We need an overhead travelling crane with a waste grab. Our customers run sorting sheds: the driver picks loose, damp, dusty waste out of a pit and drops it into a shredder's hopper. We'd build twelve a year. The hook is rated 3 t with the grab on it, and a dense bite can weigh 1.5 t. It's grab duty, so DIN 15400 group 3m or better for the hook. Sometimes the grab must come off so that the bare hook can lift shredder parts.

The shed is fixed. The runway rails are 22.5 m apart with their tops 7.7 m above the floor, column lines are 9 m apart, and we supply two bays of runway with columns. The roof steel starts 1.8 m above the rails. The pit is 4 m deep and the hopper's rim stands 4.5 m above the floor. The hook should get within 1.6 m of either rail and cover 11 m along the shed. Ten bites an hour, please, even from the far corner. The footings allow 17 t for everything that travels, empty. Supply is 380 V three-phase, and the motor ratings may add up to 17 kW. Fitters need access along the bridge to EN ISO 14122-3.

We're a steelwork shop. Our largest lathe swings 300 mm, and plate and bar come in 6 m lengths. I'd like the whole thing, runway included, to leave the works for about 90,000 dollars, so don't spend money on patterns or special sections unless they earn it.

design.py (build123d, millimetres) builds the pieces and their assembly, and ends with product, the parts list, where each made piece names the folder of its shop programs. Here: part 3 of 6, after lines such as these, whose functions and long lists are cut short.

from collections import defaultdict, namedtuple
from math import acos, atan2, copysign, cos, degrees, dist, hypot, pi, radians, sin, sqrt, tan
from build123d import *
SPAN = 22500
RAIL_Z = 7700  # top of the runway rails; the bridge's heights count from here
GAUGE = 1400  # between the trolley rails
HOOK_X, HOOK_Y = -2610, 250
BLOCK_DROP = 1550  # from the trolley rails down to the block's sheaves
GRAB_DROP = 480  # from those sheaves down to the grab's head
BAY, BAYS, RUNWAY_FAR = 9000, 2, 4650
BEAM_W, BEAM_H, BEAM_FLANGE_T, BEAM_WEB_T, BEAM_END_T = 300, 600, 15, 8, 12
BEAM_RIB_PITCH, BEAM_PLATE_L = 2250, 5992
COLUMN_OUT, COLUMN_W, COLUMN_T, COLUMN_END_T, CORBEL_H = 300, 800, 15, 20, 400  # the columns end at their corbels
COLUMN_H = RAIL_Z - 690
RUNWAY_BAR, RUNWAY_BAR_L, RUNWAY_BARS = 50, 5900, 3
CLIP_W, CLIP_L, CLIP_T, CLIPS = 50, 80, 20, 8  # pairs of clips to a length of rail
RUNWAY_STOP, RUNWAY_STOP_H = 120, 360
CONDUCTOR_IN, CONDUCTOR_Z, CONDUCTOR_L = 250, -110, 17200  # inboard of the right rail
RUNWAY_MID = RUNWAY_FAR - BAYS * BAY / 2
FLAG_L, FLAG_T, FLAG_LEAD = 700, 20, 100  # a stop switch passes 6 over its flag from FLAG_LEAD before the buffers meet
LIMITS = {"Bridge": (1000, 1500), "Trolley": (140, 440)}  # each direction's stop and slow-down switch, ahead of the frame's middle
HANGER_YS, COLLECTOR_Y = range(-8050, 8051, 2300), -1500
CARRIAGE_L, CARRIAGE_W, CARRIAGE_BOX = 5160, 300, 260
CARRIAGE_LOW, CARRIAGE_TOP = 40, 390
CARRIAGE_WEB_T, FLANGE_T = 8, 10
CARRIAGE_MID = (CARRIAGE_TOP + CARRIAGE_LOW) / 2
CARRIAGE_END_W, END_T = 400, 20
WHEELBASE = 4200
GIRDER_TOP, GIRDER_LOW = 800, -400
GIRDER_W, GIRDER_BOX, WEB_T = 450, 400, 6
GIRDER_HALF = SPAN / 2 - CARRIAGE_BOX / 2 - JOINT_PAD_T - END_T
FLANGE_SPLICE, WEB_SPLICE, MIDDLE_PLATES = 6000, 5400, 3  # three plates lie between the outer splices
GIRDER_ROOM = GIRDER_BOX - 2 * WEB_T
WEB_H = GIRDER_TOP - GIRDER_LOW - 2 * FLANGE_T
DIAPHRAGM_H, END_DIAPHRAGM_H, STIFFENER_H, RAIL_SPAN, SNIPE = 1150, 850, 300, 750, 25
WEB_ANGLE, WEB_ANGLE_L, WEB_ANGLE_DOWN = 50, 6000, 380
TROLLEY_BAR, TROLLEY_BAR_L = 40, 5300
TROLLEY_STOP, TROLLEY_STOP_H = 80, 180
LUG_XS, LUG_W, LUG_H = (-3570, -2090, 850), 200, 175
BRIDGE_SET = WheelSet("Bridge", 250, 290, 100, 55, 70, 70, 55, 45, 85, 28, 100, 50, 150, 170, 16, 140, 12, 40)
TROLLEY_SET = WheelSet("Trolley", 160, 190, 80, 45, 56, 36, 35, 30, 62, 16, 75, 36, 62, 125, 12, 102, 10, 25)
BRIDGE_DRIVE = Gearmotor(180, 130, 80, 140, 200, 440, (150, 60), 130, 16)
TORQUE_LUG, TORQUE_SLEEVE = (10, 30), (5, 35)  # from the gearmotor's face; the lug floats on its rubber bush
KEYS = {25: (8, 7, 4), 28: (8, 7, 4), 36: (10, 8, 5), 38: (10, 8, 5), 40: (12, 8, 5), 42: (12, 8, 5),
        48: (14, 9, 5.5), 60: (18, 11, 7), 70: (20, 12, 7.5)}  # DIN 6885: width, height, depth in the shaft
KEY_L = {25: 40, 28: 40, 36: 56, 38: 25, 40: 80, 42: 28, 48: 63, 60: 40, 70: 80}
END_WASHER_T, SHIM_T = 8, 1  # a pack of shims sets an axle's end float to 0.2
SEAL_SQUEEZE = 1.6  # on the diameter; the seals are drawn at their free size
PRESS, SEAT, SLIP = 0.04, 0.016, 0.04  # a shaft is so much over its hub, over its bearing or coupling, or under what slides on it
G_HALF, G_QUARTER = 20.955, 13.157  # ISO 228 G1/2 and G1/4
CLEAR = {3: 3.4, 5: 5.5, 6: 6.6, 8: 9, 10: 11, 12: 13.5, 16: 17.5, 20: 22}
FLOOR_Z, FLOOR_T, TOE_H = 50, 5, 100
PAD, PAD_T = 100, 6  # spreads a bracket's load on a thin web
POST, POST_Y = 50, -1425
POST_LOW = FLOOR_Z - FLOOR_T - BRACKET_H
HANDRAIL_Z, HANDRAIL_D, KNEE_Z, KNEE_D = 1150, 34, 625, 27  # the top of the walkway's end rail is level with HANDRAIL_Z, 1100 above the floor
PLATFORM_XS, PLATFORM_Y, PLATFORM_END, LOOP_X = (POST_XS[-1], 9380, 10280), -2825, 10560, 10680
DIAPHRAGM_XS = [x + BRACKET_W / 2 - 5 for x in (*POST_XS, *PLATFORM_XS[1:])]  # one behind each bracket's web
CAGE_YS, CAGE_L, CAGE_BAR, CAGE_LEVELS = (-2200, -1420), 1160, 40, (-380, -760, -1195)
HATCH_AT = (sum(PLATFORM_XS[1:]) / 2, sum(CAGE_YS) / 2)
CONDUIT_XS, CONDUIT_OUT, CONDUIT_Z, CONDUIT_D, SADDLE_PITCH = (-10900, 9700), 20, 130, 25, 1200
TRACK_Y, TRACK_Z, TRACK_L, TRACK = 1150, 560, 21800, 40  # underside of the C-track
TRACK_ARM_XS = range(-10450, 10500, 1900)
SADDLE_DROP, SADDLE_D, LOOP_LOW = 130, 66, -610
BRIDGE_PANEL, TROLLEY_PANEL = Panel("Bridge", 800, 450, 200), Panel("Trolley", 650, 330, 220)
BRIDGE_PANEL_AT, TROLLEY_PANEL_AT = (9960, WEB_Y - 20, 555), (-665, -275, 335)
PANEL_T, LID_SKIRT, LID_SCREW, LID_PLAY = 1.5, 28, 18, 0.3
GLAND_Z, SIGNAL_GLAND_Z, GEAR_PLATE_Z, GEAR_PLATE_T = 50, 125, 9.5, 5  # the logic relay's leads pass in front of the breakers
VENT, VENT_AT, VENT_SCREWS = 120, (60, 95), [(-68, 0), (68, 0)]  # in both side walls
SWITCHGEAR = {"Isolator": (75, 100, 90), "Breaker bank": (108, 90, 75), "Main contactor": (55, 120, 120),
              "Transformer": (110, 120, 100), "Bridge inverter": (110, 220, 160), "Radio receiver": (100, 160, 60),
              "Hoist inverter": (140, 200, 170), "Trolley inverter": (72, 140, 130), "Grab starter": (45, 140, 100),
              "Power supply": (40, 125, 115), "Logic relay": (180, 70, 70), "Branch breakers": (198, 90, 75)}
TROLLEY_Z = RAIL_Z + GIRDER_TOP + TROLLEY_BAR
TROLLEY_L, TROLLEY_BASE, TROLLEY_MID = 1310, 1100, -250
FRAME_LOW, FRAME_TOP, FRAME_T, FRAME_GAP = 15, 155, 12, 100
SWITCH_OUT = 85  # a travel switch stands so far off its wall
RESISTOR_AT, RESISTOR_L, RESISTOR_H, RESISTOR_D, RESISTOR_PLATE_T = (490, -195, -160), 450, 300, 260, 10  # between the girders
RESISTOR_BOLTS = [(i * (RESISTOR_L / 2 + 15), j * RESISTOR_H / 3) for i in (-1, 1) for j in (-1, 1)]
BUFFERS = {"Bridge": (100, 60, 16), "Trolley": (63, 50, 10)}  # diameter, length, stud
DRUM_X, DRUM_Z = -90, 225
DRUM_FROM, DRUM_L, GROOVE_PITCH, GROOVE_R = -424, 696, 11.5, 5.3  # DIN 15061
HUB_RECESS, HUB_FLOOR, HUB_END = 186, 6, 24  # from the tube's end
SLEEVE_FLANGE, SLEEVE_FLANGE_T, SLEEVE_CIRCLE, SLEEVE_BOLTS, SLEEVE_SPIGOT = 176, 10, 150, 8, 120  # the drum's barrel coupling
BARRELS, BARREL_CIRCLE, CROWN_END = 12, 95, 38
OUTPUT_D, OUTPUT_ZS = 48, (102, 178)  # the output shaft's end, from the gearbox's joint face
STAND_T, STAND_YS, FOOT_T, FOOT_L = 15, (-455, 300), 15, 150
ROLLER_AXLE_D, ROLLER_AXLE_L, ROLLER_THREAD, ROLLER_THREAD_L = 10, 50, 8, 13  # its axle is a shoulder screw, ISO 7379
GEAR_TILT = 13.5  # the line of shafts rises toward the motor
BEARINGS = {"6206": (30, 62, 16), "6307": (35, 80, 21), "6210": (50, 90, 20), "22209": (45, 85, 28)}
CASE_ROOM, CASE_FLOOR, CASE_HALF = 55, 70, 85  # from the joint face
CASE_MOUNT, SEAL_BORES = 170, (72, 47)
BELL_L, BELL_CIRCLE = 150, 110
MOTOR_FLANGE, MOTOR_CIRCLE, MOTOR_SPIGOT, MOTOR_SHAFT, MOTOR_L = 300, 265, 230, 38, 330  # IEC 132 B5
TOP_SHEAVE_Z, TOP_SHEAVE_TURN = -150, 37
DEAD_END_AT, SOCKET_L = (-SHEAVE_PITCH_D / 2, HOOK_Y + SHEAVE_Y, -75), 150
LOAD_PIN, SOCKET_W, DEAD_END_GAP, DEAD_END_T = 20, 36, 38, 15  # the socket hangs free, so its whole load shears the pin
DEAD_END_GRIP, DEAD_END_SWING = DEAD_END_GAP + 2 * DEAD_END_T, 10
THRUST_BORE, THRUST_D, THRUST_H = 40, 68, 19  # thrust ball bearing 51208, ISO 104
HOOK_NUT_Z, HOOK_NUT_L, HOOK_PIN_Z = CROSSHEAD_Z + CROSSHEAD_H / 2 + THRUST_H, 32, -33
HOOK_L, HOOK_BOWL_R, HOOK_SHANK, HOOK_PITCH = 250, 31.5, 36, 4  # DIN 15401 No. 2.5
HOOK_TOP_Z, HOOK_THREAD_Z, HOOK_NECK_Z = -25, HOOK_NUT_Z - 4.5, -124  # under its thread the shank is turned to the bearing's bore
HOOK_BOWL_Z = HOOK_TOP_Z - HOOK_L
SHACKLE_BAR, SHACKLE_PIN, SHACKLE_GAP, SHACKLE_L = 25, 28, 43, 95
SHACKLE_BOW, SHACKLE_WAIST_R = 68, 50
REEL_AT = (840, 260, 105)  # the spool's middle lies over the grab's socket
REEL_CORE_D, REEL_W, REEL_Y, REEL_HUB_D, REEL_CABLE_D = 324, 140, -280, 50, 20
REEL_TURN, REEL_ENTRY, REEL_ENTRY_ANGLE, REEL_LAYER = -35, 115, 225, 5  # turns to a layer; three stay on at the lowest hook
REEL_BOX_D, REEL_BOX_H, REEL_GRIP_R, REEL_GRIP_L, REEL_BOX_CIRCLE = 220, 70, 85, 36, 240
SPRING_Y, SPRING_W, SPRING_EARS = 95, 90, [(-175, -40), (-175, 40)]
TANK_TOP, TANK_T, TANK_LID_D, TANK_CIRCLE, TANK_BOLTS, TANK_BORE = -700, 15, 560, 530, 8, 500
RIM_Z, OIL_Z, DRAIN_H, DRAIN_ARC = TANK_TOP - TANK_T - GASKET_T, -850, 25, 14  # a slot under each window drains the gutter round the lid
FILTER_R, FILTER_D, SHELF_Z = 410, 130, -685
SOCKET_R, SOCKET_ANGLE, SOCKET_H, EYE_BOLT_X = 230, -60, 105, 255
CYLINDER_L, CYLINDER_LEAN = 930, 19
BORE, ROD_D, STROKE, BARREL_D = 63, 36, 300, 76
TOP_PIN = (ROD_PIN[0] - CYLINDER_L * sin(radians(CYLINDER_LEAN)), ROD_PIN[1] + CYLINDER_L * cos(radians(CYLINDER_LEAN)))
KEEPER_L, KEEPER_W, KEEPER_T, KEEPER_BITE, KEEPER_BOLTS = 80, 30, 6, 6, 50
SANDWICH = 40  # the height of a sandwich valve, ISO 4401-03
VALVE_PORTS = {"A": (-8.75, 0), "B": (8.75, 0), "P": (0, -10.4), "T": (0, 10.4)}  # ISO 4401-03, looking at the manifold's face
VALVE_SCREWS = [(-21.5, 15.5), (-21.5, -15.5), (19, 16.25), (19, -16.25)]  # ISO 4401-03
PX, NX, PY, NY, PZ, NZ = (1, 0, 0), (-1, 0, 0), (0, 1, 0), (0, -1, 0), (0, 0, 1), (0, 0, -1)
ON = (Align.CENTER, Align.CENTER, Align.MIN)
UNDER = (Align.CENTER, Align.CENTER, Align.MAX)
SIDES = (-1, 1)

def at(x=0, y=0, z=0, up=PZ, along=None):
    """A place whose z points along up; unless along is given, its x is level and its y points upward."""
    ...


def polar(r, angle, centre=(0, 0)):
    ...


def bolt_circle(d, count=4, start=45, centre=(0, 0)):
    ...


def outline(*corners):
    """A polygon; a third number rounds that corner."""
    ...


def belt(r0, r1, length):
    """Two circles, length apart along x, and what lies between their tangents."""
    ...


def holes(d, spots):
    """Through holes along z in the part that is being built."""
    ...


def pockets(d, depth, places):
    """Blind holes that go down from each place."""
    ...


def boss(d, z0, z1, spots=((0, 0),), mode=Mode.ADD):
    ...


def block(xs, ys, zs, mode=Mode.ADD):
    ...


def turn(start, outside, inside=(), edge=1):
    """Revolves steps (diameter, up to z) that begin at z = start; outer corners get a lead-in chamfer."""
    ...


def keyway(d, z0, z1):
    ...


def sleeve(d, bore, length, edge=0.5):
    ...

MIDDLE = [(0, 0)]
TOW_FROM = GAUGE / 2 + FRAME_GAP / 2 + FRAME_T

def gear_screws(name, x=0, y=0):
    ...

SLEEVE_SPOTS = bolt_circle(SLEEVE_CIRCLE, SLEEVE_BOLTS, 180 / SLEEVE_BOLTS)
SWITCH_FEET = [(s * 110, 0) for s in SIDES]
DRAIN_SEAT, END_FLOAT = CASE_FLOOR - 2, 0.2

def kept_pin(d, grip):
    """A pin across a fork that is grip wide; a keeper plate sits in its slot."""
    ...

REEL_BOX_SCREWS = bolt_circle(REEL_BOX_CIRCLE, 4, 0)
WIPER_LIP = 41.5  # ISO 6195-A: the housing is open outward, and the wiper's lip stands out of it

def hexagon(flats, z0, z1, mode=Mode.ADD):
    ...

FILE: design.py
def make_shoulder_screw():
    with BuildPart() as screw:
        turn(-ROLLER_THREAD_L, [(ROLLER_THREAD, 0), (ROLLER_AXLE_D, ROLLER_AXLE_L), (16, ROLLER_AXLE_L + 7)], edge=0)
        hexagon(5, ROLLER_AXLE_L + 3, ROLLER_AXLE_L + 7, Mode.SUBTRACT)
    return screw.part


def make_spring_pin():
    with BuildPart() as pin:
        turn(0, [(6 + PRESS, 50)], [(3.6, 50)], 0.3)  # as it sits in its hole; it is 6.5 when free
        block((0, 4), (-0.4, 0.4), (0, 50), Mode.SUBTRACT)
    return pin.part


def key(d):
    """DIN 6885 A, fitted tight into its seat on the +x side of a shaft of diameter d."""
    width, height, depth = KEYS[d]
    with BuildPart() as part:
        with BuildSketch(Plane.YZ.offset(d / 2 - depth)):
            SlotOverall(KEY_L[d] - 0.2, width + SEAT, rotation=90)
        extrude(amount=height)
    return part.part


def inner_ring(size):
    bore, outside, width = BEARINGS[size]
    return sleeve(bore + 0.3 * (outside - bore), bore, width, 1)


def outer_ring(size):
    """With its rolling elements and seals, which stand back from the faces."""
    bore, outside, width = BEARINGS[size]
    land = 0.3 * (outside - bore)
    with BuildPart() as ring:
        turn(0, [(outside, width)], [(outside - land, 0.5), (bore + land + 0.1, width - 0.5), (outside - land, width)])
    return ring.part


def make_clinch_nut():
    with BuildPart() as part:
        turn(-0.9, [(6.4, 0), (8.7, 2)], [(5, 2)], 0)
    return part.part


def make_circlip():
    with BuildPart() as clip:
        turn(0, [(83.5, 2.5)], [(70, 2.5)], 0)
        block((0, 50), (-8, 8), (0, 2.5), Mode.SUBTRACT)
    return clip.part


def make_o_ring():
    with BuildPart() as ring:
        Torus(30.5, 1.5)
    return ring.part


def buffer(size):
    d, length, stud = BUFFERS[size]
    with BuildPart() as part:
        boss(d, 0, length)
        chamfer(part.edges().sort_by(Axis.Z)[-1], d / 10)
        boss(stud, -1.2 * stud, 0)
    return part.part


def fins(d, z0, z1, centre=(0, 0)):
    """A motor's ribbed frame; the diagonals stay free for the flange bolts."""
    with BuildSketch(Plane.XY.offset(z0)) as ribs:
        with Locations(centre):
            Circle(0.41 * d)
            for angle in (-30, -18, -6, 6, 18, 30):
                with PolarLocations(0.44 * d, 4, angle):
                    Rectangle(0.12 * d, 4)
    extrude(ribs.sketch, z1 - z0)


def gearmotor(drive):
    """Parallel-shaft reducer with its torque lug, motor, terminal box, and the cowl over brake and fan."""
    motor, cowl = (0, drive.offset), drive.width + 0.6 * drive.length
    with BuildPart() as unit:
        extrude(Plane.XY.offset(2).rotated((0, 0, 90)) * belt(drive.boss, drive.d / 2 + 2, drive.offset), drive.width - 4)
        chamfer(unit.edges().filter_by(Axis.Z, reverse=True), 4)
        lug = Plane.XY.offset(TORQUE_LUG[0]).rotated((0, 0, degrees(atan2(*drive.lug[::-1]))))
        extrude(lug * belt(drive.boss - 10, 2 * drive.bolt, hypot(*drive.lug)), TORQUE_LUG[1] - TORQUE_LUG[0])
        boss(drive.d - 12, drive.width - 2, drive.width + 14, [motor])
        fins(drive.d - 16, drive.width + 14, cowl, motor)
        boss(drive.d - 10, cowl, drive.width + drive.length, [motor])
        fillet(unit.edges().sort_by(Axis.Z)[-1], 18)
        block((-40, 40), (drive.offset, drive.offset + drive.d / 2 + 25), (drive.width + 40, drive.width + 130))
        holes(drive.boss - 19.9, MIDDLE)
        holes(2.5 * drive.bolt, [drive.lug])
    return unit.part


def torque_bush(drive):
    """At its free size; it is bonded to its sleeve, which the bolt clamps."""
    with BuildPart() as bush:
        turn(TORQUE_LUG[0], [(2.5 * drive.bolt + SEAL_SQUEEZE, TORQUE_LUG[1])], [(1.5 * drive.bolt, TORQUE_LUG[1])])
    return bush.part


def torque_sleeve(drive):
    with BuildPart() as tube:
        turn(TORQUE_SLEEVE[0], [(1.5 * drive.bolt, TORQUE_SLEEVE[1])], [(drive.bolt + 0.5, TORQUE_SLEEVE[1])], 0)
    return tube.part


def hollow_shaft(size, drive):
    with BuildPart() as shaft:
        turn(0, [(drive.boss - 20, drive.width)], [(size.drive, drive.width)], 0.5)
        keyway(size.drive, 0, drive.width)
    return shaft.part


def motor_stator():
    """IEC 132 B5: flange, ribbed frame, end shields and the bore that the rotor runs in."""
    with BuildPart() as motor:
        turn(-4, [(MOTOR_SPIGOT, 0), (MOTOR_FLANGE, 14), (200, 50)])
        fins(260, 50, MOTOR_L)
        holes(40.1, MIDDLE)
        boss(131, 60, MOTOR_L - 40, mode=Mode.SUBTRACT)
        pockets(14.5, 14, [at(*p, 14) for p in bolt_circle(MOTOR_CIRCLE)])
        block((-45, 45), (100, 135), (105, 195))
    return motor.part


def motor_rotor(fan_z):
    with BuildPart() as rotor:
        turn(-80, [(MOTOR_SHAFT + SEAT, 0), (40, 90), (130, MOTOR_L - 70), (40, MOTOR_L), (30, fan_z + 28)])
        block((10, MOTOR_SHAFT / 2 + 3), (-5, 5), (-75, -10))
        boss(190, fan_z, fan_z + 3)
        with Locations((0, 0, fan_z)), PolarLocations(62, 7):
            Box(60, 3, 28, align=ON)
    return rotor.part


def motor_cowl(length):
    with BuildPart() as cowl:
        boss(218, MOTOR_L, MOTOR_L + length)
        fillet(cowl.edges().sort_by(Axis.Z)[-1], 15)
        boss(210, MOTOR_L, MOTOR_L + length - 8, mode=Mode.SUBTRACT)
        holes(9, bolt_circle(160, 16) + bolt_circle(110, 12) + bolt_circle(60, 6))
    return cowl.part

def make_terminal_box():
    with BuildPart() as box:
        block((-60, 60), (135, 190), (85, 215))
        fillet(box.edges().filter_by(Axis.Y), 10)
    return box.part


def make_hoist_brake():
    """Friction flange, armature and magnet with its springs, on three spacers."""
    with BuildPart() as brake:
        boss(190, MOTOR_L, MOTOR_L + 8)
        boss(14, MOTOR_L + 8, MOTOR_L + 20, bolt_circle(170, 3))
        boss(190, MOTOR_L + 20, MOTOR_L + 72)
        holes(56, MIDDLE)
    return brake.part


def bell_housing(flange_hole):
    with BuildPart() as bell:
        lip, pilot = BELL_L - 16, SEAL_BORES[1] / 2 - 0.03
        revolve(Plane.XZ * outline((18, -3), (pilot, -3), (pilot, 0), (80, 0), (113, lip), (MOTOR_FLANGE / 2, lip), (MOTOR_FLANGE / 2, BELL_L),
                                   (MOTOR_SPIGOT / 2 + 0.03, BELL_L), (MOTOR_SPIGOT / 2 + 0.03, BELL_L - 5), (106, BELL_L - 5), (75, 10), (18, 10)), Axis.Z)
        holes(CLEAR[10], bolt_circle(BELL_CIRCLE))
        holes(flange_hole, bolt_circle(MOTOR_CIRCLE))
    return bell.part


def make_jaw_coupling():
    with BuildPart() as coupling:
        turn(12, [(66, 40), (80, 90), (66, 122)], [(28, 66), (MOTOR_SHAFT, 122)], 0.5)
        keyway(28, 12, 66)
        keyway(MOTOR_SHAFT, 66, 122)
    return coupling.part


def make_coupling_hub():
    """Its barrels carry torque and rope pull, and let the drum tilt; z counts from the drum tube's end."""
    start, end = [z - DRUM_FROM + STAND_YS[0] - CASE_HALF for z in OUTPUT_ZS]
    with BuildPart() as hub:
        turn(start, [(72, HUB_FLOOR - SLEEVE_FLANGE_T), (BARREL_CIRCLE - 1, CROWN_END), (72, end + 1)], [(OUTPUT_D, end + 1)], 0)
        boss(12, CROWN_END - 22, CROWN_END - 2, bolt_circle(BARREL_CIRCLE, BARRELS))
        keyway(OUTPUT_D, start, end + 1)
    return hub.part


def make_coupling_sleeve():
    face, lip = HUB_FLOOR - SLEEVE_FLANGE_T, CROWN_END + END_FLOAT
    with BuildPart() as ring:
        turn(face, [(SLEEVE_FLANGE, HUB_FLOOR), (SLEEVE_SPIGOT - 2 * SLIP, lip + 6)], [(BARREL_CIRCLE, lip), (76, lip + 6)], 0.5)
        boss(12.1, face, lip, bolt_circle(BARREL_CIRCLE, BARRELS), Mode.SUBTRACT)
        holes(CLEAR[10], SLEEVE_SPOTS)
    return ring.part


def make_pump_body():
    with BuildPart() as pump:
        turn(-170, [(120, -20), (150, 0)])
        block((-30, 45), (-95, 0), (-150, -70))  # compensator and pressure port
        block((0, 100), (-25, 25), (-165, -125))  # suction elbow
        boss(60, -200, -165, [(72, 0)])  # strainer
        pockets(SEAL_BORES[1], 4, [at()])
        pockets(30.1, 60, [at()])
        pockets(10, 18, bolt_circle(BELL_CIRCLE))
    return pump.part


def make_pump_shaft():
    with BuildPart() as shaft:
        turn(-60, [(30, 8), (28 + SEAT, 53)], edge=0.5)
        block((8, 17), (-4, 4), (12, 50))
    return shaft.part


def sandwich_valve():
    with BuildPart() as valve:
        block((-45, 45), (-23, 23), (0, SANDWICH))
        with Locations(at(0, 0, SANDWICH / 2, PX)):
            Cylinder(11, 130)
        holes(CLEAR[5], VALVE_SCREWS)
        holes(6, VALVE_PORTS.values())
    return valve.part


def make_solenoid_valve():
    with BuildPart() as valve:
        block((-35, 35), (-23, 23), (0, 42))
        for way in (PX, NX):
            with Locations(at(35 * way[0], 0, 23, way)):
                Cylinder(18, 65, align=ON)
        holes(CLEAR[5], VALVE_SCREWS)
    return valve.part


def port_fitting(d, length, bore=0, size=G_HALF):
    """Anything that screws into a pipe port, with its sealing ring under the hexagon."""
    with BuildPart() as fitting:
        boss(size, -11, 0)
        hexagon({G_HALF: 27, G_QUARTER: 19}[size], 0, 9)
        if d:
            boss(d, 9, length)
        if bore:
            holes(bore, MIDDLE)
    return fitting.part


def lid_fitting(d, length, stem, dip, bore=0):
    """A fitting in the tank's lid, whose stem ends dip under the oil."""
    with BuildPart() as fitting:
        add(port_fitting(d, length))
        boss(stem, OIL_Z - TANK_TOP - dip, 0)
        if bore:
            holes(bore, MIDDLE)
    return fitting.part


def make_oil_switch():
    """Its float trips 50 under the full level, and its thermostat sits in the stem's tip."""
    with BuildPart() as switch:
        add(lid_fitting(26, 60, 8, 110))
        boss(18, OIL_Z - TANK_TOP - 65, OIL_Z - TANK_TOP - 35)
    return switch.part


def make_wiper():
    with BuildPart() as wiper:
        turn(0, [(44, 4), (WIPER_LIP - 1, 9)], [(ROD_D - SEAL_SQUEEZE, 9)], 0.5)
    return wiper.part


def make_grease_nipple():
    with BuildPart() as nipple:
        turn(-8, [(8, 1), (4.5, 7), (6.5, 11)], edge=0.6)
        hexagon(10, 0, 3)
    return nipple.part


def grommet(hole, wall, bore):
    with BuildPart() as ring:
        turn(-wall - 4, [(hole + 4, -wall - 1), (hole, 0), (hole + 6, 3)], [(bore, 3)])
    return ring.part


def make_return_filter():
    with BuildPart() as can:
        turn(-320, [(FILTER_D, 0), (100, 55)], edge=8)
        with BuildSketch():
            SlotOverall(200, 140, rotation=90)
        extrude(amount=10)
        holes(CLEAR[8], bolt_circle(170, 2, 90))
    return can.part


def make_grab_socket():
    with BuildPart() as socket:
        block((-28, 28), (-50, 50), (0, 6))
        turn(-15, [(42, 0), (54, 70), (34, SOCKET_H)])
        holes(CLEAR[6], bolt_circle(80, 2, 90))
    return socket.part


def make_eye_bolt():
    with BuildPart() as bolt:
        turn(-19, [(16, 0), (35, 10)], edge=0.5)
        with Locations(at(0, 0, 33, NY)):
            Torus(24.5, 7)
    return bolt.part


def m25_fitting(d, height, behind=12, bore=0):
    """Gland, lamp or button for a 25.5 hole."""
    with BuildPart() as fitting:
        turn(-behind, [(25, 0), (34, 8), (d, height)])
        if bore:
            holes(bore, MIDDLE)
    return fitting.part


def flat_gland(size, width, thickness):
    with BuildPart() as gland:
        turn(-12, [(size, 0), (size + 9, 8), (size + 5, 32)])
        Box(width, thickness, 80, mode=Mode.SUBTRACT)
    return gland.part


def panel_vent(depth):
    """A louvred filter frame; its fan, if it has one, stands depth behind the wall's face."""
    with BuildPart() as vent:
        block((-75, 75), (-70, 70), (0, 14))
        boss(VENT - 1, -depth, 0)
        boss(VENT - 9, -depth, 8, mode=Mode.SUBTRACT)
        with GridLocations(14, 0, 7, 1):
            Box(9, VENT - 20, 28, mode=Mode.SUBTRACT)
        if depth > PANEL_T:
            boss(45, -depth, -15)
            with Locations((0, 0, -depth / 2 - 7)), PolarLocations(VENT / 3 - 2, 5):
                Box(37, 20, 2, rotation=(40, 0, 0))
        pockets(5, 12, [at(*p, 0, NZ) for p in VENT_SCREWS])
    return vent.part


def tube_plug(d):
    with BuildPart() as plug:
        turn(-12, [(d - 4 + PRESS, 0), (d, 3)], edge=0.5)
    return plug.part


def switchgear(name):
    w, h, d = SWITCHGEAR[name]
    with BuildPart() as unit:
        block((-w / 2, w / 2), (-h / 2, h / 2), (0, d - 12))
        block((-w / 2, w / 2), (-h / 4, h / 4), (d - 12, d))
        block((-12, 12), (-h / 2 - 18, h / 2 + 18), (0, 4))
        holes(CLEAR[5], gear_screws(name))
        if name == "Isolator":
            block((-3.3, 3.3), (-3.3, 3.3), (d - 12, d), Mode.SUBTRACT)
    return unit.part


def make_isolator_handle():
    """Its shaft couples to the isolator as the lid goes on."""
    with BuildPart() as handle:
        add(m25_fitting(60, 16))
        block((-8, 8), (-28, 28), (16, 36))
        block((-3, 3), (-3, 3), (GEAR_PLATE_Z + GEAR_PLATE_T + SWITCHGEAR["Isolator"][2] - BRIDGE_PANEL.d - PANEL_T - 12, -12))
    return handle.part


def make_earth_lug():
    with BuildPart() as lug:
        boss(12, 0, 1)
        block((0, 20), (-3.5, 3.5), (0, 1))
        block((10, 20), (-3.5, 3.5), (0, 6))
        holes(6.4, MIDDLE)
    return lug.part


def lid_gasket(panel):
    """At its free thickness; the box's rim squeezes it from 3 to 2."""
    with BuildPart() as strip:
        with BuildSketch():
            Rectangle(panel.w, panel.h)
            Rectangle(panel.w - 20, panel.h - 20, mode=Mode.SUBTRACT)
        extrude(amount=3)
    return strip.part


def make_brake_resistor():
    with BuildPart() as resistor:
        Box(RESISTOR_L, RESISTOR_H, RESISTOR_D, align=ON)
        Box(RESISTOR_L + 54, RESISTOR_H, 3, align=ON)
        with Locations((40, 0, RESISTOR_D)), GridLocations(170, 28, 2, 9):
            Box(150, 12, 6, align=UNDER, mode=Mode.SUBTRACT)  # louvres
        holes(CLEAR[8], RESISTOR_BOLTS)
    return resistor.part


def make_horn():
    with BuildPart() as horn:
        turn(0, [(100, 130)], edge=3)
        with Locations(at(0, 0, 85, PY)):
            Cone(20, 42, 75, align=ON)
        pockets(6, 18, [at(*p, 0, NZ) for p in bolt_circle(70, 2, 0)])
    return horn.part


def make_beacon():
    with BuildPart() as lens:
        boss(96, 130, 250)
        fillet(lens.edges().sort_by(Axis.Z)[-1], 30)
    return lens.part


def make_floodlight_stirrup():
    with BuildPart() as stirrup:
        block((-83, 83), (-15, 15), (-100, 0))
        block((-80, 80), (-15, 15), (-100, -3), Mode.SUBTRACT)
    return stirrup.part


def make_floodlight():
    with BuildPart() as lamp:
        block((-80, 80), (-60, 60), (-150, -35))
        fillet(lamp.edges().filter_by(Axis.Z), 10)
        block((-70, 70), (-50, 50), (-150, -146), Mode.SUBTRACT)
        with Locations((0, 0, -35)), GridLocations(16, 0, 8, 1):
            Box(10, 120, 25, align=UNDER, mode=Mode.SUBTRACT)
    return lamp.part


def make_conduit():
    start, end = CONDUIT_XS
    with BuildPart() as conduit:
        with Locations(*[(x, 0) for x in range(start + 100, end, SADDLE_PITCH)]):
            Box(20, CONDUIT_D + 15, CONDUIT_OUT + CONDUIT_D / 2 + 2, align=ON)
        with Locations(at(start, 0, CONDUIT_OUT, PX)):
            Cylinder(CONDUIT_D / 2, end - start, align=ON)
            Cylinder(CONDUIT_D / 2 - 1.5, end - start, align=ON, mode=Mode.SUBTRACT)
    return conduit.part


def make_travel_switch():
    with BuildPart() as switch:
        turn(-80, [(18, 20)], edge=0.5)
    return switch.part


def make_geared_switch():
    with BuildPart() as switch:
        block((-60, 60), (-55, 55), (30, 150))
        fillet(switch.edges().filter_by(Axis.Z), 12)
        block((-122, 122), (-14, 14), (30, 38))
        boss(20, 0, 30, SWITCH_FEET)
        holes(CLEAR[8], SWITCH_FEET)
        pockets(24.1, 31, [at(0, 0, 30, NZ)])
    return switch.part


def make_geared_switch_shaft():
    with BuildPart() as shaft:
        turn(30, [(24, 60.8)], [(12.1, 60.8)], 0.5)
        block((4.05, 8), (-6, 6), (31, 59))
    return shaft.part


def make_rope_clamp():
    with BuildPart() as clamp:
        block((-18, 18), (-9, 19), (0, 13))
        block((-18, 18), (5.5, 17.5), (0, 5.5), Mode.SUBTRACT)  # squeezes the rope by 1
        block((-18, 18), (5.5, 19), (0, 3), Mode.SUBTRACT)  # the toe stays clear of the drum
        holes(10.5, MIDDLE)
    return clamp.part


def make_wedge_socket():
    with BuildPart() as socket:
        extrude(outline((-26, 26, 20), (-32, -60), (-14, -SOCKET_L), (14, -SOCKET_L), (32, -60), (26, 26, 20)), SOCKET_W / 2, both=True)
        holes(LOAD_PIN + 0.1, MIDDLE)
    return socket.part


def make_load_pin():
    with BuildPart() as pin:
        add(kept_pin(LOAD_PIN, DEAD_END_GRIP))
        turn(DEAD_END_GRIP / 2 + 14, [(28, DEAD_END_GRIP / 2 + 50)])  # amplifier and plug
    return pin.part


LATCH_PIN = (31, 4, -180)


def make_hook():
    """Each section: its middle, the way the forging runs there, its depth and its width."""
    neck = [((0, HOOK_NECK_Z), -90, 42, 42), ((0, -140), -90, 42, 42), ((-7, -174), -110, 46, 45), ((-31, -212), -124, 55, 48)]
    bowl = [(polar(HOOK_BOWL_R + h / 2, a, (0, HOOK_BOWL_Z)), a + 90, h, b)
            for a, h, b in ((155, 64, 52), (190, 67, 53), (230, 64, 49), (270, 58, 45), (310, 50, 40), (350, 38, 31), (390, 19, 17))]
    with BuildPart() as hook:
        for (x, z), heading, depth, width in neck + bowl:
            dx, dz = polar(1, heading)
            with BuildSketch(Plane((x, 0, z), x_dir=(-dz, 0, dx), z_dir=(dx, 0, dz))):
                Ellipse(depth / 2, width / 2)
        loft()
        boss(THRUST_BORE, HOOK_NECK_Z, HOOK_THREAD_Z)
        boss(HOOK_SHANK, HOOK_THREAD_Z, HOOK_TOP_Z)
        pockets(6, HOOK_SHANK + 2, [at(0, HOOK_SHANK / 2 + 1, HOOK_PIN_Z, PY)])
        block((5, LATCH_PIN[0] + 7), (-4, 4), (LATCH_PIN[2] - 7, LATCH_PIN[2] + 9))
        pockets(5, 8, [at(*LATCH_PIN, PY)])
    return hook.part


def make_hook_latch():
    with BuildPart() as latch:
        block((-6, 10), (0, 2), (-14, 7))
        extrude(Plane.XZ.offset(-2) * outline((8, -10), (10, -10), (-5, -82), (-7, -82)), 12)
        holes(CLEAR[5], [at(up=PY)])
    return latch.part


def make_shackle():
    leg, r = (SHACKLE_GAP + SHACKLE_BAR) / 2, (SHACKLE_BOW + SHACKLE_BAR) / 2
    centre = (SHACKLE_L + SHACKLE_PIN / 2 - SHACKLE_BOW / 2, 0)
    flare = acos((leg + SHACKLE_WAIST_R) / (r + SHACKLE_WAIST_R))
    waist = centre[0] - (r + SHACKLE_WAIST_R) * sin(flare)
    start, end = [polar(r, s * (90 + degrees(flare)), centre) for s in SIDES]
    with BuildPart() as bow:
        with BuildLine(Plane.YZ) as path:
            Line((0, -leg), (waist, -leg))
            TangentArc((waist, -leg), start, tangent=(1, 0))
            ThreePointArc(start, polar(r, 0, centre), end)
            TangentArc((waist, leg), end, tangent=(1, 0))
            Line((waist, leg), (0, leg))
        with BuildSketch(Plane.XZ):
            with Locations((0, -leg)):
                Circle(SHACKLE_BAR / 2)
        sweep(path=path.line)
        for s in SIDES:
            boss(59, s * leg - 13, s * leg + 13)
        holes(SHACKLE_PIN + 0.2, MIDDLE)
    return bow.part


def make_shackle_pin():
    with BuildPart() as pin:
        turn(-80, [(24, -46.9), (SHACKLE_PIN, 48)], edge=0.5)
        hexagon(41, 47, 64)
        holes(6, [at(0, 0, -72, PX)])
    return pin.part


def make_spring_case():
    with BuildPart() as case:
        turn(SPRING_Y + 1, [(290, SPRING_Y + SPRING_W)], [(45.1, SPRING_Y + SPRING_W)], 4)
        block((-192, -120), (-56, 56), (SPRING_Y + 5, 110))
        boss(28, TROLLEY_SET.face, 110, SPRING_EARS)
        holes(CLEAR[10], SPRING_EARS)
        pockets(6, 14, [at(*p, SPRING_Y + SPRING_W) for p in bolt_circle(140, 3)])
    return case.part


def make_spring_arbor():
    with BuildPart() as arbor:
        turn(SPRING_Y, [(45, SPRING_Y + SPRING_W)], [(25, SPRING_Y + SPRING_W)], 0.5)
        keyway(25, SPRING_Y, SPRING_Y + SPRING_W)
    return arbor.part


def make_reel_terminal_box():
    """Covers the shaft's mouth; its gland reaches through the flange and grips the cable's sheath."""
    grip = [polar(REEL_GRIP_R, REEL_ENTRY_ANGLE)]
    with BuildPart() as box:
        turn(-REEL_BOX_H, [(REEL_BOX_D + 4, 15 - REEL_BOX_H), (REEL_BOX_D, -4), (REEL_BOX_CIRCLE + 20, 0)],
             [(0, 4 - REEL_BOX_H), (REEL_BOX_D - 8, -4), (REEL_HUB_D + 0.4, 0)])
        boss(38, 0, REEL_GRIP_L, grip)
        boss(REEL_CABLE_D, -4, REEL_GRIP_L, grip, Mode.SUBTRACT)
        holes(CLEAR[5], REEL_BOX_SCREWS)
    return box.part


def make_shaft_bush():
    with BuildPart() as bush:
        turn(-8, [(12 + PRESS, 0), (18, 2)], [(10.2, 2)], 0)
    return bush.part


def make_slip_ring_case():
    with BuildPart() as case:
        turn(0, [(156, 6), (120, 100)], [(70.1, 75), (0, 100)])
        holes(CLEAR[6], bolt_circle(140, 3))
    return case.part


def make_slip_ring_rotor():
    with BuildPart() as rotor:
        turn(0, [(70, 74.5)], [(25, 74.5)], 0.5)
        keyway(25, 0, 74.5)
    return rotor.part


def make_conductor_rail():
    with BuildPart() as rail:
        block((-40, 40), (-CONDUCTOR_L / 2, CONDUCTOR_L / 2), (-40, 0))
        pockets(8, 20, [(0, y) for y in HANGER_YS])
    return rail.part


def make_collector():
    with BuildPart() as collector:
        block((-35, 35), (0, 40), (-25, 25))
        extrude(Plane.YZ * outline((30, -10), (200, 40), (200, 60), (30, 15)), 12, both=True)
        block((-38, 38), (150, 260), (48, 70))
        pockets(10, 24, [at(s * 20, 0, 0, NY) for s in SIDES])
    return collector.part


def make_festoon_track():
    with BuildPart() as track:
        ends = (-TRACK_L / 2, TRACK_L / 2)
        block(ends, (-TRACK / 2, TRACK / 2), (0, TRACK))
        block(ends, (2.5 - TRACK / 2, TRACK / 2 - 2.5), (2.5, TRACK - 2.5), Mode.SUBTRACT)
        block(ends, (-7, 7), (0, 3), Mode.SUBTRACT)
        with Locations(*[(x, 0, TRACK) for x in TRACK_ARM_XS]):
            Box(40, 30, 12, align=ON)
        pockets(8, 12, [(x, 0, TRACK + 12) for x in TRACK_ARM_XS])
    return track.part


def cable_carrier(tow=False, fixed=False):
    with BuildPart() as carrier:
        block((-40, 40), (-3, 3), (-95, -15 if tow else 25))
        block((-15, 15), (-45, 45), (-SADDLE_DROP - 20, -95))
        block((-15, 15), (-41, 41), (-SADDLE_DROP - 20, -100), Mode.SUBTRACT)
        with Locations(at(0, 0, -SADDLE_DROP - SADDLE_D / 2, PY)):
            Cylinder(SADDLE_D / 2, 84)
        if fixed:
            block((-35, 35), (-17.5, 17.5), (2.5, 12))
        elif tow:
            holes(HANDRAIL_D + 0.2, [at(0, 0, -45, PY)])
        else:
            with Locations(*[at(s * 20, 0, 19.75, PY) for s in SIDES]):
                Cylinder(17.25, 34.6)
    return carrier.part


def make_hinge_foot():
    with BuildPart() as half:
        turn(-50, [(16, 0), (8, 50), (12, 53)], edge=0)
        block((-7, 7), (-8, -2), (-50, 0))
    return half.part


def make_hinge_leaf():
    with BuildPart() as half:
        turn(0.1, [(15.6, 49.9)], [(8.1, 49.9)], 0)
        block((3, 9), (-7.5, -4), (0.1, 49.9))
    return half.part


# ---- Where every copy sits, what joins it, and in which order it goes in

PLACES, BODIES = defaultdict(list), defaultdict(list)
JOINS, JOINTS, STOPS, CLOSED_LOOPS, COUPLES, DRIVES = [], [], [], [], [], []


def listed(names):
    return [names] if isinstance(names, str) else list(names)


class Unit:
    """A sub-assembly. Places and directions are given in its own frame."""

    def __init__(self, name, body, place=Location(), steps=None):
        self.name, self.body, self.place = name, body, place
        self.steps = [] if steps is None else steps

    def frame(self, place, body=None):
        """The same sub-assembly, seen from another place."""
        return Unit(self.name, body or self.body, self.place * place, self.steps)

    def aside(self, name, place=Location(), body=None):
        """A sub-assembly of this one, built on the bench."""
        return Unit(f"{self.name} {name}".strip(), body or self.body, self.place * place)

    def point(self, *p):
        return [round(v, 4) for v in (self.place * Pos(*p)).position]

    def way(self, way):
        return [round(v, 14) for v in (Pos(-self.place.position) * self.place * Pos(*way)).position]

    def copy(self, piece, place=Location(), body=None, **joins):
        PLACES[piece].append(self.place * place)
        name = f"{piece}-{len(PLACES[piece])}"
        BODIES[body or self.body].append(name)
        join(name, **joins)
        return name

    def step(self, names, way, travel):
        self.steps.append({"put": names, "from": self.way(way), "travel": travel})
        return names

    def put(self, piece, place=Location(), way=None, travel=400, body=None, **joins):
        """One copy; unless way is given, it comes from its own +z."""
        name = self.copy(piece, place, body, **joins)
        (self if way else self.frame(place)).step([name], way or PZ, travel)
        return name

    def row(self, piece, places, travel=80, **joins):
        """Copies that go in side by side, such as the bolts of one flange."""
        return self.frame(places[0]).step([self.copy(piece, place, **joins) for place in places], PZ, travel)

    def bolts(self, piece, spots, z, travel=80):
        return self.row(piece, [at(x, y, z) for x, y in spots], travel)

    def detour(self, *moves):
        """The last step's whole way, from its place outward."""
        self.steps[-1] = {"put": self.steps[-1]["put"], "path": [self.way(move) for move in moves]}

    def mount(self, unit, way, travel):
        self.steps.append({"group": unit.name, "steps": unit.steps})
        self.step(["@" + unit.name], way, travel)

    def bearing(self, size, z, way, shaft_body, housing_body=None):
        rings = [self.copy(f"Bearing {size} inner", at(z=z), shaft_body), self.copy(f"Bearing {size} outer", at(z=z), housing_body)]
        return self.step(rings, way, 250)

    def joint(self, name, kind, axis=PZ, centre=(0, 0, 0), moves=None, **more):
        JOINTS.append({"name": name, "type": kind, "on": self.body, "moves": moves or name, "at": self.point(*centre), "axis": self.way(axis), **more})
        return name

    def pin(self, piece, d, grip, angle, greased=True):
        """A pin along z, locked by a keeper plate that lies toward angle."""
        turned, x = self.frame(Rot(0, 0, angle)), d / 2 - KEEPER_BITE + KEEPER_W / 2
        name = turned.put(piece, travel=grip + 10)
        turned.put("Keeper", at(x, 0, grip / 2), PX, 12)
        turned.bolts("Bolt M10x20", bolt_circle(KEEPER_BOLTS, 2, 90, (x, 0)), grip / 2 + KEEPER_T, 30)
        if greased:
            turned.put("Grease nipple", at(z=-grip / 2 - 3, up=NZ), travel=20)
        return name

    def on(self, point, way):
        return [self.body, self.point(*point), self.way(way)]

    def run(self, bend, *corners):
        """A cable's way along straight runs, with corners of radius bend."""
        points = [Vector(c) for c in corners]
        headings = [(b - a).normalized() for a, b in zip(points, points[1:])]
        cuts = [0, *[bend * tan(radians(a.get_angle(b)) / 2) for a, b in zip(headings, headings[1:])], 0]
        way = []
        for k, along in enumerate(headings):
            start, end = points[k] + along * cuts[k], points[k + 1] - along * cuts[k + 1]
            way += [self.on(p, along) for p in ([start, end] if (end - start).dot(along) > 1 else [start])]
        return way


def join(name, **joins):
    JOINS.extend([name, other, how] for how, others in joins.items() for other in listed(others))


SHED = Unit("", "runway", at(z=RAIL_Z))
BRIDGE = SHED.aside("bridge", body="bridge")
TROLLEY = Unit("trolley", "trolley", at(HOOK_X, 0, TROLLEY_Z))
DEAD_END = TROLLEY.frame(at(*DEAD_END_AT), "dead end")
BLOCK = Unit("hook block", "block", at(HOOK_X, HOOK_Y, TROLLEY_Z - BLOCK_DROP))
GRAB = Unit("grab", "grab", BLOCK.place * at(z=-GRAB_DROP))
GEAR_FRAME = at(DRUM_X, STAND_YS[0] - CASE_HALF, DRUM_Z, PY, (-cos(radians(GEAR_TILT)), 0, sin(radians(GEAR_TILT))))
DRUM_FRAME = at(DRUM_X, DRUM_FROM, DRUM_Z, PY, PX)
REEL_FRAME = at(*REEL_AT, PY, PX)
TOP_SHEAVE_FRAME = at(0, HOOK_Y, TOP_SHEAVE_Z, (*polar(1, TOP_SHEAVE_TURN - 90), 0))
CYLINDER_FRAME = at(TOP_PIN[0], 0, TOP_PIN[1], NZ) * Rot(0, CYLINDER_LEAN, 0)
PANEL_FRAMES = {"Bridge": at(*BRIDGE_PANEL_AT, NY), "Trolley": at(*TROLLEY_PANEL_AT, NX, PY)}
SWITCH_FRAMES = {"Bridge": at((SPAN + CARRIAGE_BOX) / 2, 0, 50, along=PY), "Trolley": at(TROLLEY_MID, TOW_FROM, 60, along=NX)}
SWITCH_XS = {axis: [s * x for s in SIDES for x in pair] for axis, pair in LIMITS.items()}
FLAG_AHEAD = {axis: stop - FLAG_LEAD + FLAG_L / 2 for axis, (stop, _) in LIMITS.items()}

RUNWAY_HALF = RUNWAY_BARS * RUNWAY_BAR_L / 2
BRIDGE_REACH = RUNWAY_HALF - CARRIAGE_L / 2 - END_T - BUFFERS["Bridge"][1]
TROLLEY_REACH = 2 * TROLLEY_BAR_L - TROLLEY_L / 2 - FRAME_T - BUFFERS["Trolley"][1]
BRIDGE_RANGE = [RUNWAY_MID + s * BRIDGE_REACH for s in SIDES]
TROLLEY_RANGE = [s * TROLLEY_REACH - HOOK_X for s in SIDES]


def build_column(unit):
    """About the floor under the rail, with +x outward. Gives its cap."""
    middle, top = COLUMN_OUT + COLUMN_W / 2, COLUMN_END_T + COLUMN_H
    below = [unit.put("Column base", at(middle))] * 3
    for z in (top - 0.75 * COLUMN_H, top - 0.25 * COLUMN_H):
        web = unit.put("Column web", at(middle, BEAM_WEB_T / 2, z, NY), weld=below[2])
        below = [unit.put("Column flange", at(middle + s * (COLUMN_W / 2 - COLUMN_T), 0, z, (s, 0, 0)), weld=[under, web]) for s, under in zip(SIDES, below)] + [web]
    corbel = unit.put("Corbel", at(0, COLUMN_END_T / 2, top, NY), NX, weld=below[0])
    return unit.put("Column cap", at((COLUMN_OUT + COLUMN_W - BEAM_W / 2) / 2, 0, top), weld=[corbel, *below])


def over(plates, splices, *xs):
    """Those of a row of spliced plates that lie at these places."""
    ks = [sum(x > splice for splice in splices) for x in xs]
    return plates[min(ks):max(ks) + 1]


def build_runway(side):
    """Gives the rail that each wheel stands on, and the two end stops."""
    line, splices = SHED.frame(at(side * SPAN / 2, RUNWAY_MID, -RUNWAY_BAR)), [s * BEAM_PLATE_L / 2 for s in SIDES]
    caps = {k: build_column(SHED.frame(at(side * SPAN / 2, RUNWAY_MID + k * BAY, -RAIL_Z, along=(side, 0, 0)))) for k in (-1, 0, 1)}
    beam, lows, webs, tops, stops = line.frame(at(z=-BEAM_H / 2)), [], [], [], {}
    for k, cap in caps.items():
        y = k * BEAM_PLATE_L
        lows.append(beam.put("Runway flange", at(0, y, -BEAM_H / 2, along=PY), weld=[cap, *lows[-1:]]))
        webs.append(beam.put("Runway web", at(-BEAM_WEB_T / 2, y, up=PX), weld=lows[-1:] + webs[-1:]))
        ribs = [beam.put("Runway rib", at(-side * BEAM_WEB_T / 2, y + n * BEAM_RIB_PITCH, 0, (0, side, 0)), PZ, 700, weld=[lows[-1], webs[-1]]) for n in caps]
        tops.append(beam.put("Runway flange", at(0, y, BEAM_H / 2 - BEAM_FLANGE_T, along=PY), weld=webs[-1:] + tops[-1:] + ribs))
    rails = [line.put("Runway rail", at(0, k * RUNWAY_BAR_L - RUNWAY_HALF, RUNWAY_BAR / 2, PY), PZ, weld=top) for k, top in enumerate(tops)]
    for k, rail in enumerate(rails):
        spots = [(s * (RUNWAY_BAR + CLIP_W) / 2, (k + (n + 0.5) / CLIPS) * RUNWAY_BAR_L - RUNWAY_HALF) for n in range(CLIPS) for s in SIDES]
        line.row("Rail clip", [at(*spot) for spot in spots], weld=[rail, tops[k]])
    for s in SIDES:
        beam.put("Runway end", at(0, s * (BAY - BEAM_END_T), 0, (0, s, 0)), weld=[plates[1 + s] for plates in (lows, webs, tops)])
        stops[s] = line.put("Runway stop", at(0, s * (RUNWAY_HALF + RUNWAY_STOP / 2)), weld=tops[1 + s])
    if side > 0:
        for y in [s * (BRIDGE_REACH + FLAG_AHEAD["Bridge"]) for s in SIDES]:
            line.put("Switch flag", at(180, y, along=PY), weld=over(tops, splices, y))
        hung = line.frame(at(z=RUNWAY_BAR + CONDUCTOR_Z))
        for y in HANGER_YS:
            pad = hung.put("Conductor pad", at(-BEAM_WEB_T / 2, y, -20, NX), weld=over(webs, splices, y))
            hung.put("Conductor bracket", at(-140 - BEAM_WEB_T / 2 - PAD_T, y), NX, weld=pad)
        hung.put("Conductor rail", at(-CONDUCTOR_IN), NX)
        hung.bolts("Bolt M8x25", [(-CONDUCTOR_IN, y) for y in HANGER_YS], 8)
    return {s: rails[int((s * WHEELBASE / 2 - RUNWAY_MID + RUNWAY_HALF) // RUNWAY_BAR_L)] for s in SIDES}, stops


def press_bearing(unit, size, shaft, shaft_body):
    """A sleeve drives the inner ring home, flush with z = 0, against an anvil on the shaft's other end. Gives the outer ring."""
    inner, outer = unit.bearing({"Bridge": "22209", "Trolley": "6206"}[size.name], -size.ring, PZ, shaft_body)
    join(inner, press=shaft)
    return outer


def fit_cartridge(unit, size, outer, through):
    """A bearing's housing, on the face at z = 0."""
    unit.put(f"{size.name} shims", travel=250)
    unit.put(f"{size.name} {'open' if through else 'blind'} cartridge", travel=250, press=outer)
    unit.bolts({"Bridge": "Bolt M12x30", "Trolley": "Bolt M10x25"}[size.name], bolt_circle(size.circle), size.cap_t)


def fit_wheel(unit, size, rail, guides, drive=None):
    """Wheel, axle, bearings and, if it is driven, the gearmotor, whose two parts are given back."""
    travel = size.name.lower()
    name = unit.joint(f"{travel} wheel {len(PLACES[size.name + ' blind cartridge']) + 1}", "hinge")
    bench = unit.aside(name, body=name)
    axle_name = bench.put(f"{size.name} drive axle" if drive else f"{size.name} axle")
    bench.put(f"Key {size.seat}", way=PX, press=axle_name)
    tread = bench.put(f"{size.name} wheel" if guides else f"{size.name} float wheel", press=axle_name)
    Unit(unit.name, unit.body, steps=unit.steps).mount(bench, NZ, 400)
    faces = [unit.frame(at(z=s * size.face, up=(0, 0, s))) for s in SIDES]
    outers = [press_bearing(face, size, axle_name, name) for face in faces]  # both, before a cartridge covers an end of the axle
    for face, outer, through in zip(faces, outers, (False, bool(drive))):
        fit_cartridge(face, size, outer, through)
    COUPLES.append({"follows": name, "drive": travel, "friction": True, "between": [tread, rail]})
    if drive:
        seat = unit.frame(at(z=drive.start))
        seat.put(f"Key {size.drive}", at(z=drive.width / 2), PX, 30, name, press=axle_name)
        parts = seat.step([seat.copy(f"{size.name} gearmotor"), seat.copy(f"{size.name} gearmotor shaft", body=name)], PZ, drive.width + 20)
        seat.put(f"Washer M{drive.bolt}", at(z=drive.width), travel=60, body=name)
        seat.put(f"Bolt M{drive.bolt}x30", at(z=drive.width + END_WASHER_T), travel=60, body=name)
        seat.step([seat.copy(f"{size.name} torque bush", at(*drive.lug), press=parts[0]), seat.copy(f"{size.name} torque sleeve", at(*drive.lug))], PZ, 40)
        seat.bolts({16: "Bolt M16x50", 10: "Bolt M10x45"}[drive.bolt], [drive.lug], TORQUE_SLEEVE[1])
        return parts

def build_carriage(side, rails, stops):
    unit = BRIDGE.aside(f"carriage {side:+}", at(side * SPAN / 2))
    inward, face = (-side, 0, 0), CARRIAGE_BOX / 2
    axles = {s: at(0, s * WHEELBASE / 2, BRIDGE_SET.tread / 2, inward) for s in SIDES}
    top = unit.put("Carriage top", at(z=CARRIAGE_TOP - FLANGE_T, along=PY))
    walls = [unit.put("Carriage diaphragm", at(0, s * y, CARRIAGE_MID, (0, s, 0)), NZ, weld=top) for s in SIDES for y in (GAUGE / 2, WHEELBASE / 2 - 230)]
    webs = {s: unit.put("Carriage web", at(s * (face - CARRIAGE_WEB_T), 0, CARRIAGE_MID, (s, 0, 0)), weld=[top, *walls]) for s in SIDES}
    unit.put("Carriage bottom", at(z=CARRIAGE_LOW, along=PY), NZ, weld=webs.values())
    ends = {s: at(0, s * CARRIAGE_L / 2, CARRIAGE_MID, (0, s, 0)) for s in SIDES}
    pads = {}
    for s in SIDES:
        unit.put("Carriage end", ends[s], weld=[top, *webs.values()])
        pads[s] = unit.put("Joint pad", at(-side * face, s * GAUGE / 2, CARRIAGE_MID, inward), weld=webs[-side])
        for k in SIDES:
            unit.put("Wheel pad", at(k * face, s * WHEELBASE / 2, BRIDGE_SET.tread / 2, (k, 0, 0)), weld=webs[k])
    unit.put("Bridge torque boss", axles[-1] * at(*BRIDGE_DRIVE.lug, BRIDGE_DRIVE.wall), weld=webs[-side])
    if side > 0:
        fit_switches(unit.frame(at(-SPAN / 2) * SWITCH_FRAMES["Bridge"]), "Bridge", webs[1])
    for s in SIDES:
        parts = fit_wheel(unit.frame(axles[s]), BRIDGE_SET, rails[s], side > 0, BRIDGE_DRIVE if s < 0 else None)
        if parts and side > 0:
            DRIVES.append({"joint": "bridge", "by": parts, "rated": 5600, "peak": 8400, "speed": 500, "brake": True})
        pad = unit.put("Bridge buffer", ends[s] * at(z=END_T))
        STOPS.append({"joint": "bridge", "at": BRIDGE_RANGE[s > 0], "between": [pad, stops[s]]})
    return unit, pads, webs[-side]


def build_girder(side):
    """Welded upside down, from the top flange."""
    unit, under = BRIDGE.aside(f"girder {side:+}", at(y=side * GAUGE / 2)), GIRDER_TOP - FLANGE_T
    flange_xs, web_xs = [[x * (2 * k / MIDDLE_PLATES - 1) for k in range(MIDDLE_PLATES + 1)] for x in (FLANGE_SPLICE, WEB_SPLICE)]

    def strake(end_piece, end_place, piece, place, xs, way):
        places = [end_place(-1), *[place((a + b) / 2) for a, b in zip(xs, xs[1:])], end_place(1)]
        plates = []
        for name, where in zip([end_piece, *[piece] * MIDDLE_PLATES, end_piece], places):
            plates.append(unit.put(name, where, way, 600, weld=plates[-1:]))
        return plates

    tops = strake("Top end flange", lambda s: at(s * (GIRDER_HALF + FLANGE_SPLICE) / 2, 0, under), "Middle flange", lambda x: at(x, 0, under), flange_xs, PZ)
    walls, webs = {}, {}
    inside = {x: "Diaphragm" if abs(x) < PLATFORM_XS[0] else "End diaphragm" for x in DIAPHRAGM_XS}
    inside.update({(a + b) / 2: "Rail stiffener" for a, b in zip([-GIRDER_HALF, *DIAPHRAGM_XS], DIAPHRAGM_XS) if b - a > RAIL_SPAN})
    for x, piece in sorted(inside.items()):
        walls[x] = unit.put(piece, at(x, 0, under, PX), NZ, 1300, weld=over(tops, flange_xs, x))
    for k in SIDES:
        angles, y = {}, k * (GIRDER_BOX - WEB_T) / 2
        for x in (-WEB_ANGLE_L, 0, WEB_ANGLE_L):
            place = at(x + k * WEB_ANGLE_L / 2, k * (GIRDER_ROOM / 2 - WEB_ANGLE), under - WEB_ANGLE_DOWN, (-k, 0, 0), (0, k, 0))
            angles[x] = unit.put("Web angle", place, (0, k, 0))
        webs[k] = strake("End web", lambda s: at(s * WEB_SPLICE, y + s * WEB_T / 2, 0, (0, -s, 0)),
                         "Middle web", lambda x: at(x, y + WEB_T / 2, under - WEB_H / 2, NY), web_xs, (0, k, 0))
        for x, name in {**walls, **angles}.items():
            join(name, weld=over(webs[k], web_xs, x))
    lows = strake("Bottom end flange", lambda s: at(s * FLANGE_SPLICE, 0, GIRDER_LOW, along=(s, 0, 0)), "Middle flange", lambda x: at(x, 0, GIRDER_LOW), flange_xs, NZ)
    for k in SIDES:
        for web, *flanges in zip(webs[k], tops, lows):
            join(web, weld=flanges)
    rails = [unit.put("Trolley rail", at(x, 0, GIRDER_TOP + TROLLEY_BAR / 2, PX), PZ, weld=over(tops, flange_xs, x, x + TROLLEY_BAR_L))
             for x in [TROLLEY_MID + k * TROLLEY_BAR_L for k in range(-2, 2)]]
    # The rail is one continuous bar: the welder gouges each butt, welds it through the whole section and grinds it flush
    for behind, ahead in zip(rails, rails[1:]):
        join(ahead, weld=behind)
    stops = {}
    for s, k in zip(SIDES, (0, -1)):
        unit.put("Girder end plate", at(s * GIRDER_HALF, 0, CARRIAGE_MID, (s, 0, 0)), weld=[plates[k] for plates in (tops, lows, *webs.values())])
        stops[s] = unit.put("Trolley stop", at(TROLLEY_MID + s * (2 * TROLLEY_BAR_L + TROLLEY_STOP / 2), 0, GIRDER_TOP), weld=tops[k])
        if side > 0:
            unit.put("Switch flag", at(TROLLEY_MID + s * (TROLLEY_REACH + FLAG_AHEAD["Trolley"]), TOW_FROM + SWITCH_OUT - GAUGE / 2, GIRDER_TOP), weld=tops[k])
    for x in LUG_XS:
        unit.put("Lifting lug", at(x, side * (GIRDER_BOX / 2 - 10), GIRDER_TOP, (0, side, 0)), PZ, weld=over(tops, flange_xs, x))
    return unit, lambda *xs: over(webs[side], web_xs, *xs), rails[int((HOOK_X - TROLLEY_MID) // TROLLEY_BAR_L) + 2], stops


def fit_switches(unit, axis, wall):
    """Only the leading pair reaches an end's flag, so the drive can always back away."""
    for x in SWITCH_XS[axis]:
        unit.put("Switch bracket", at(x, -55), NY, weld=wall)
        unit.put("Travel switch", at(x, -SWITCH_OUT, 6), travel=100)
        unit.put("Lock nut M18", at(x, -SWITCH_OUT, 6), travel=40)


def build_cage(beams):
    """Gives the lowest bar of its front."""
    cage, xs = BRIDGE.aside("cage"), PLATFORM_XS[1:]
    uprights = {(x, y): cage.put("Cage upright", at(x, y, POST_LOW, NZ), weld=beams[x]) for x in xs for y in CAGE_YS}
    for z in CAGE_LEVELS[::-1]:
        bars = []
        for s, x, y in zip(SIDES, xs, CAGE_YS):
            bars += [cage.put("Cage long bar", at(xs[0] + POST / 2, y, z, PX), (0, s, 0), weld=[uprights[end, y] for end in xs]),
                     cage.put("Cage short bar", at(x, CAGE_YS[0] + POST / 2, z, PY), (s, 0, 0), weld=[uprights[x, end] for end in CAGE_YS])]
        if z == CAGE_LEVELS[-1]:
            floor, middle = cage.put("Cage floor", at(*HATCH_AT, z + CAGE_BAR / 2), travel=CAGE_L, weld=bars), z + CAGE_BAR / 2 + FLOOR_T + TOE_H / 2
            for s, x, y in zip(SIDES, xs, CAGE_YS):
                cage.put("Cage long board", at(HATCH_AT[0], y, middle, (0, -s, 0)), (0, s, 0), weld=[floor, *[uprights[end, y] for end in xs]])
                cage.put("Cage short board", at(x, HATCH_AT[1], middle, (-s, 0, 0)), (s, 0, 0), weld=[floor, *[uprights[x, end] for end in CAGE_YS]])
            sill = bars[0]
    BRIDGE.mount(cage, NZ, 300)
    return sill
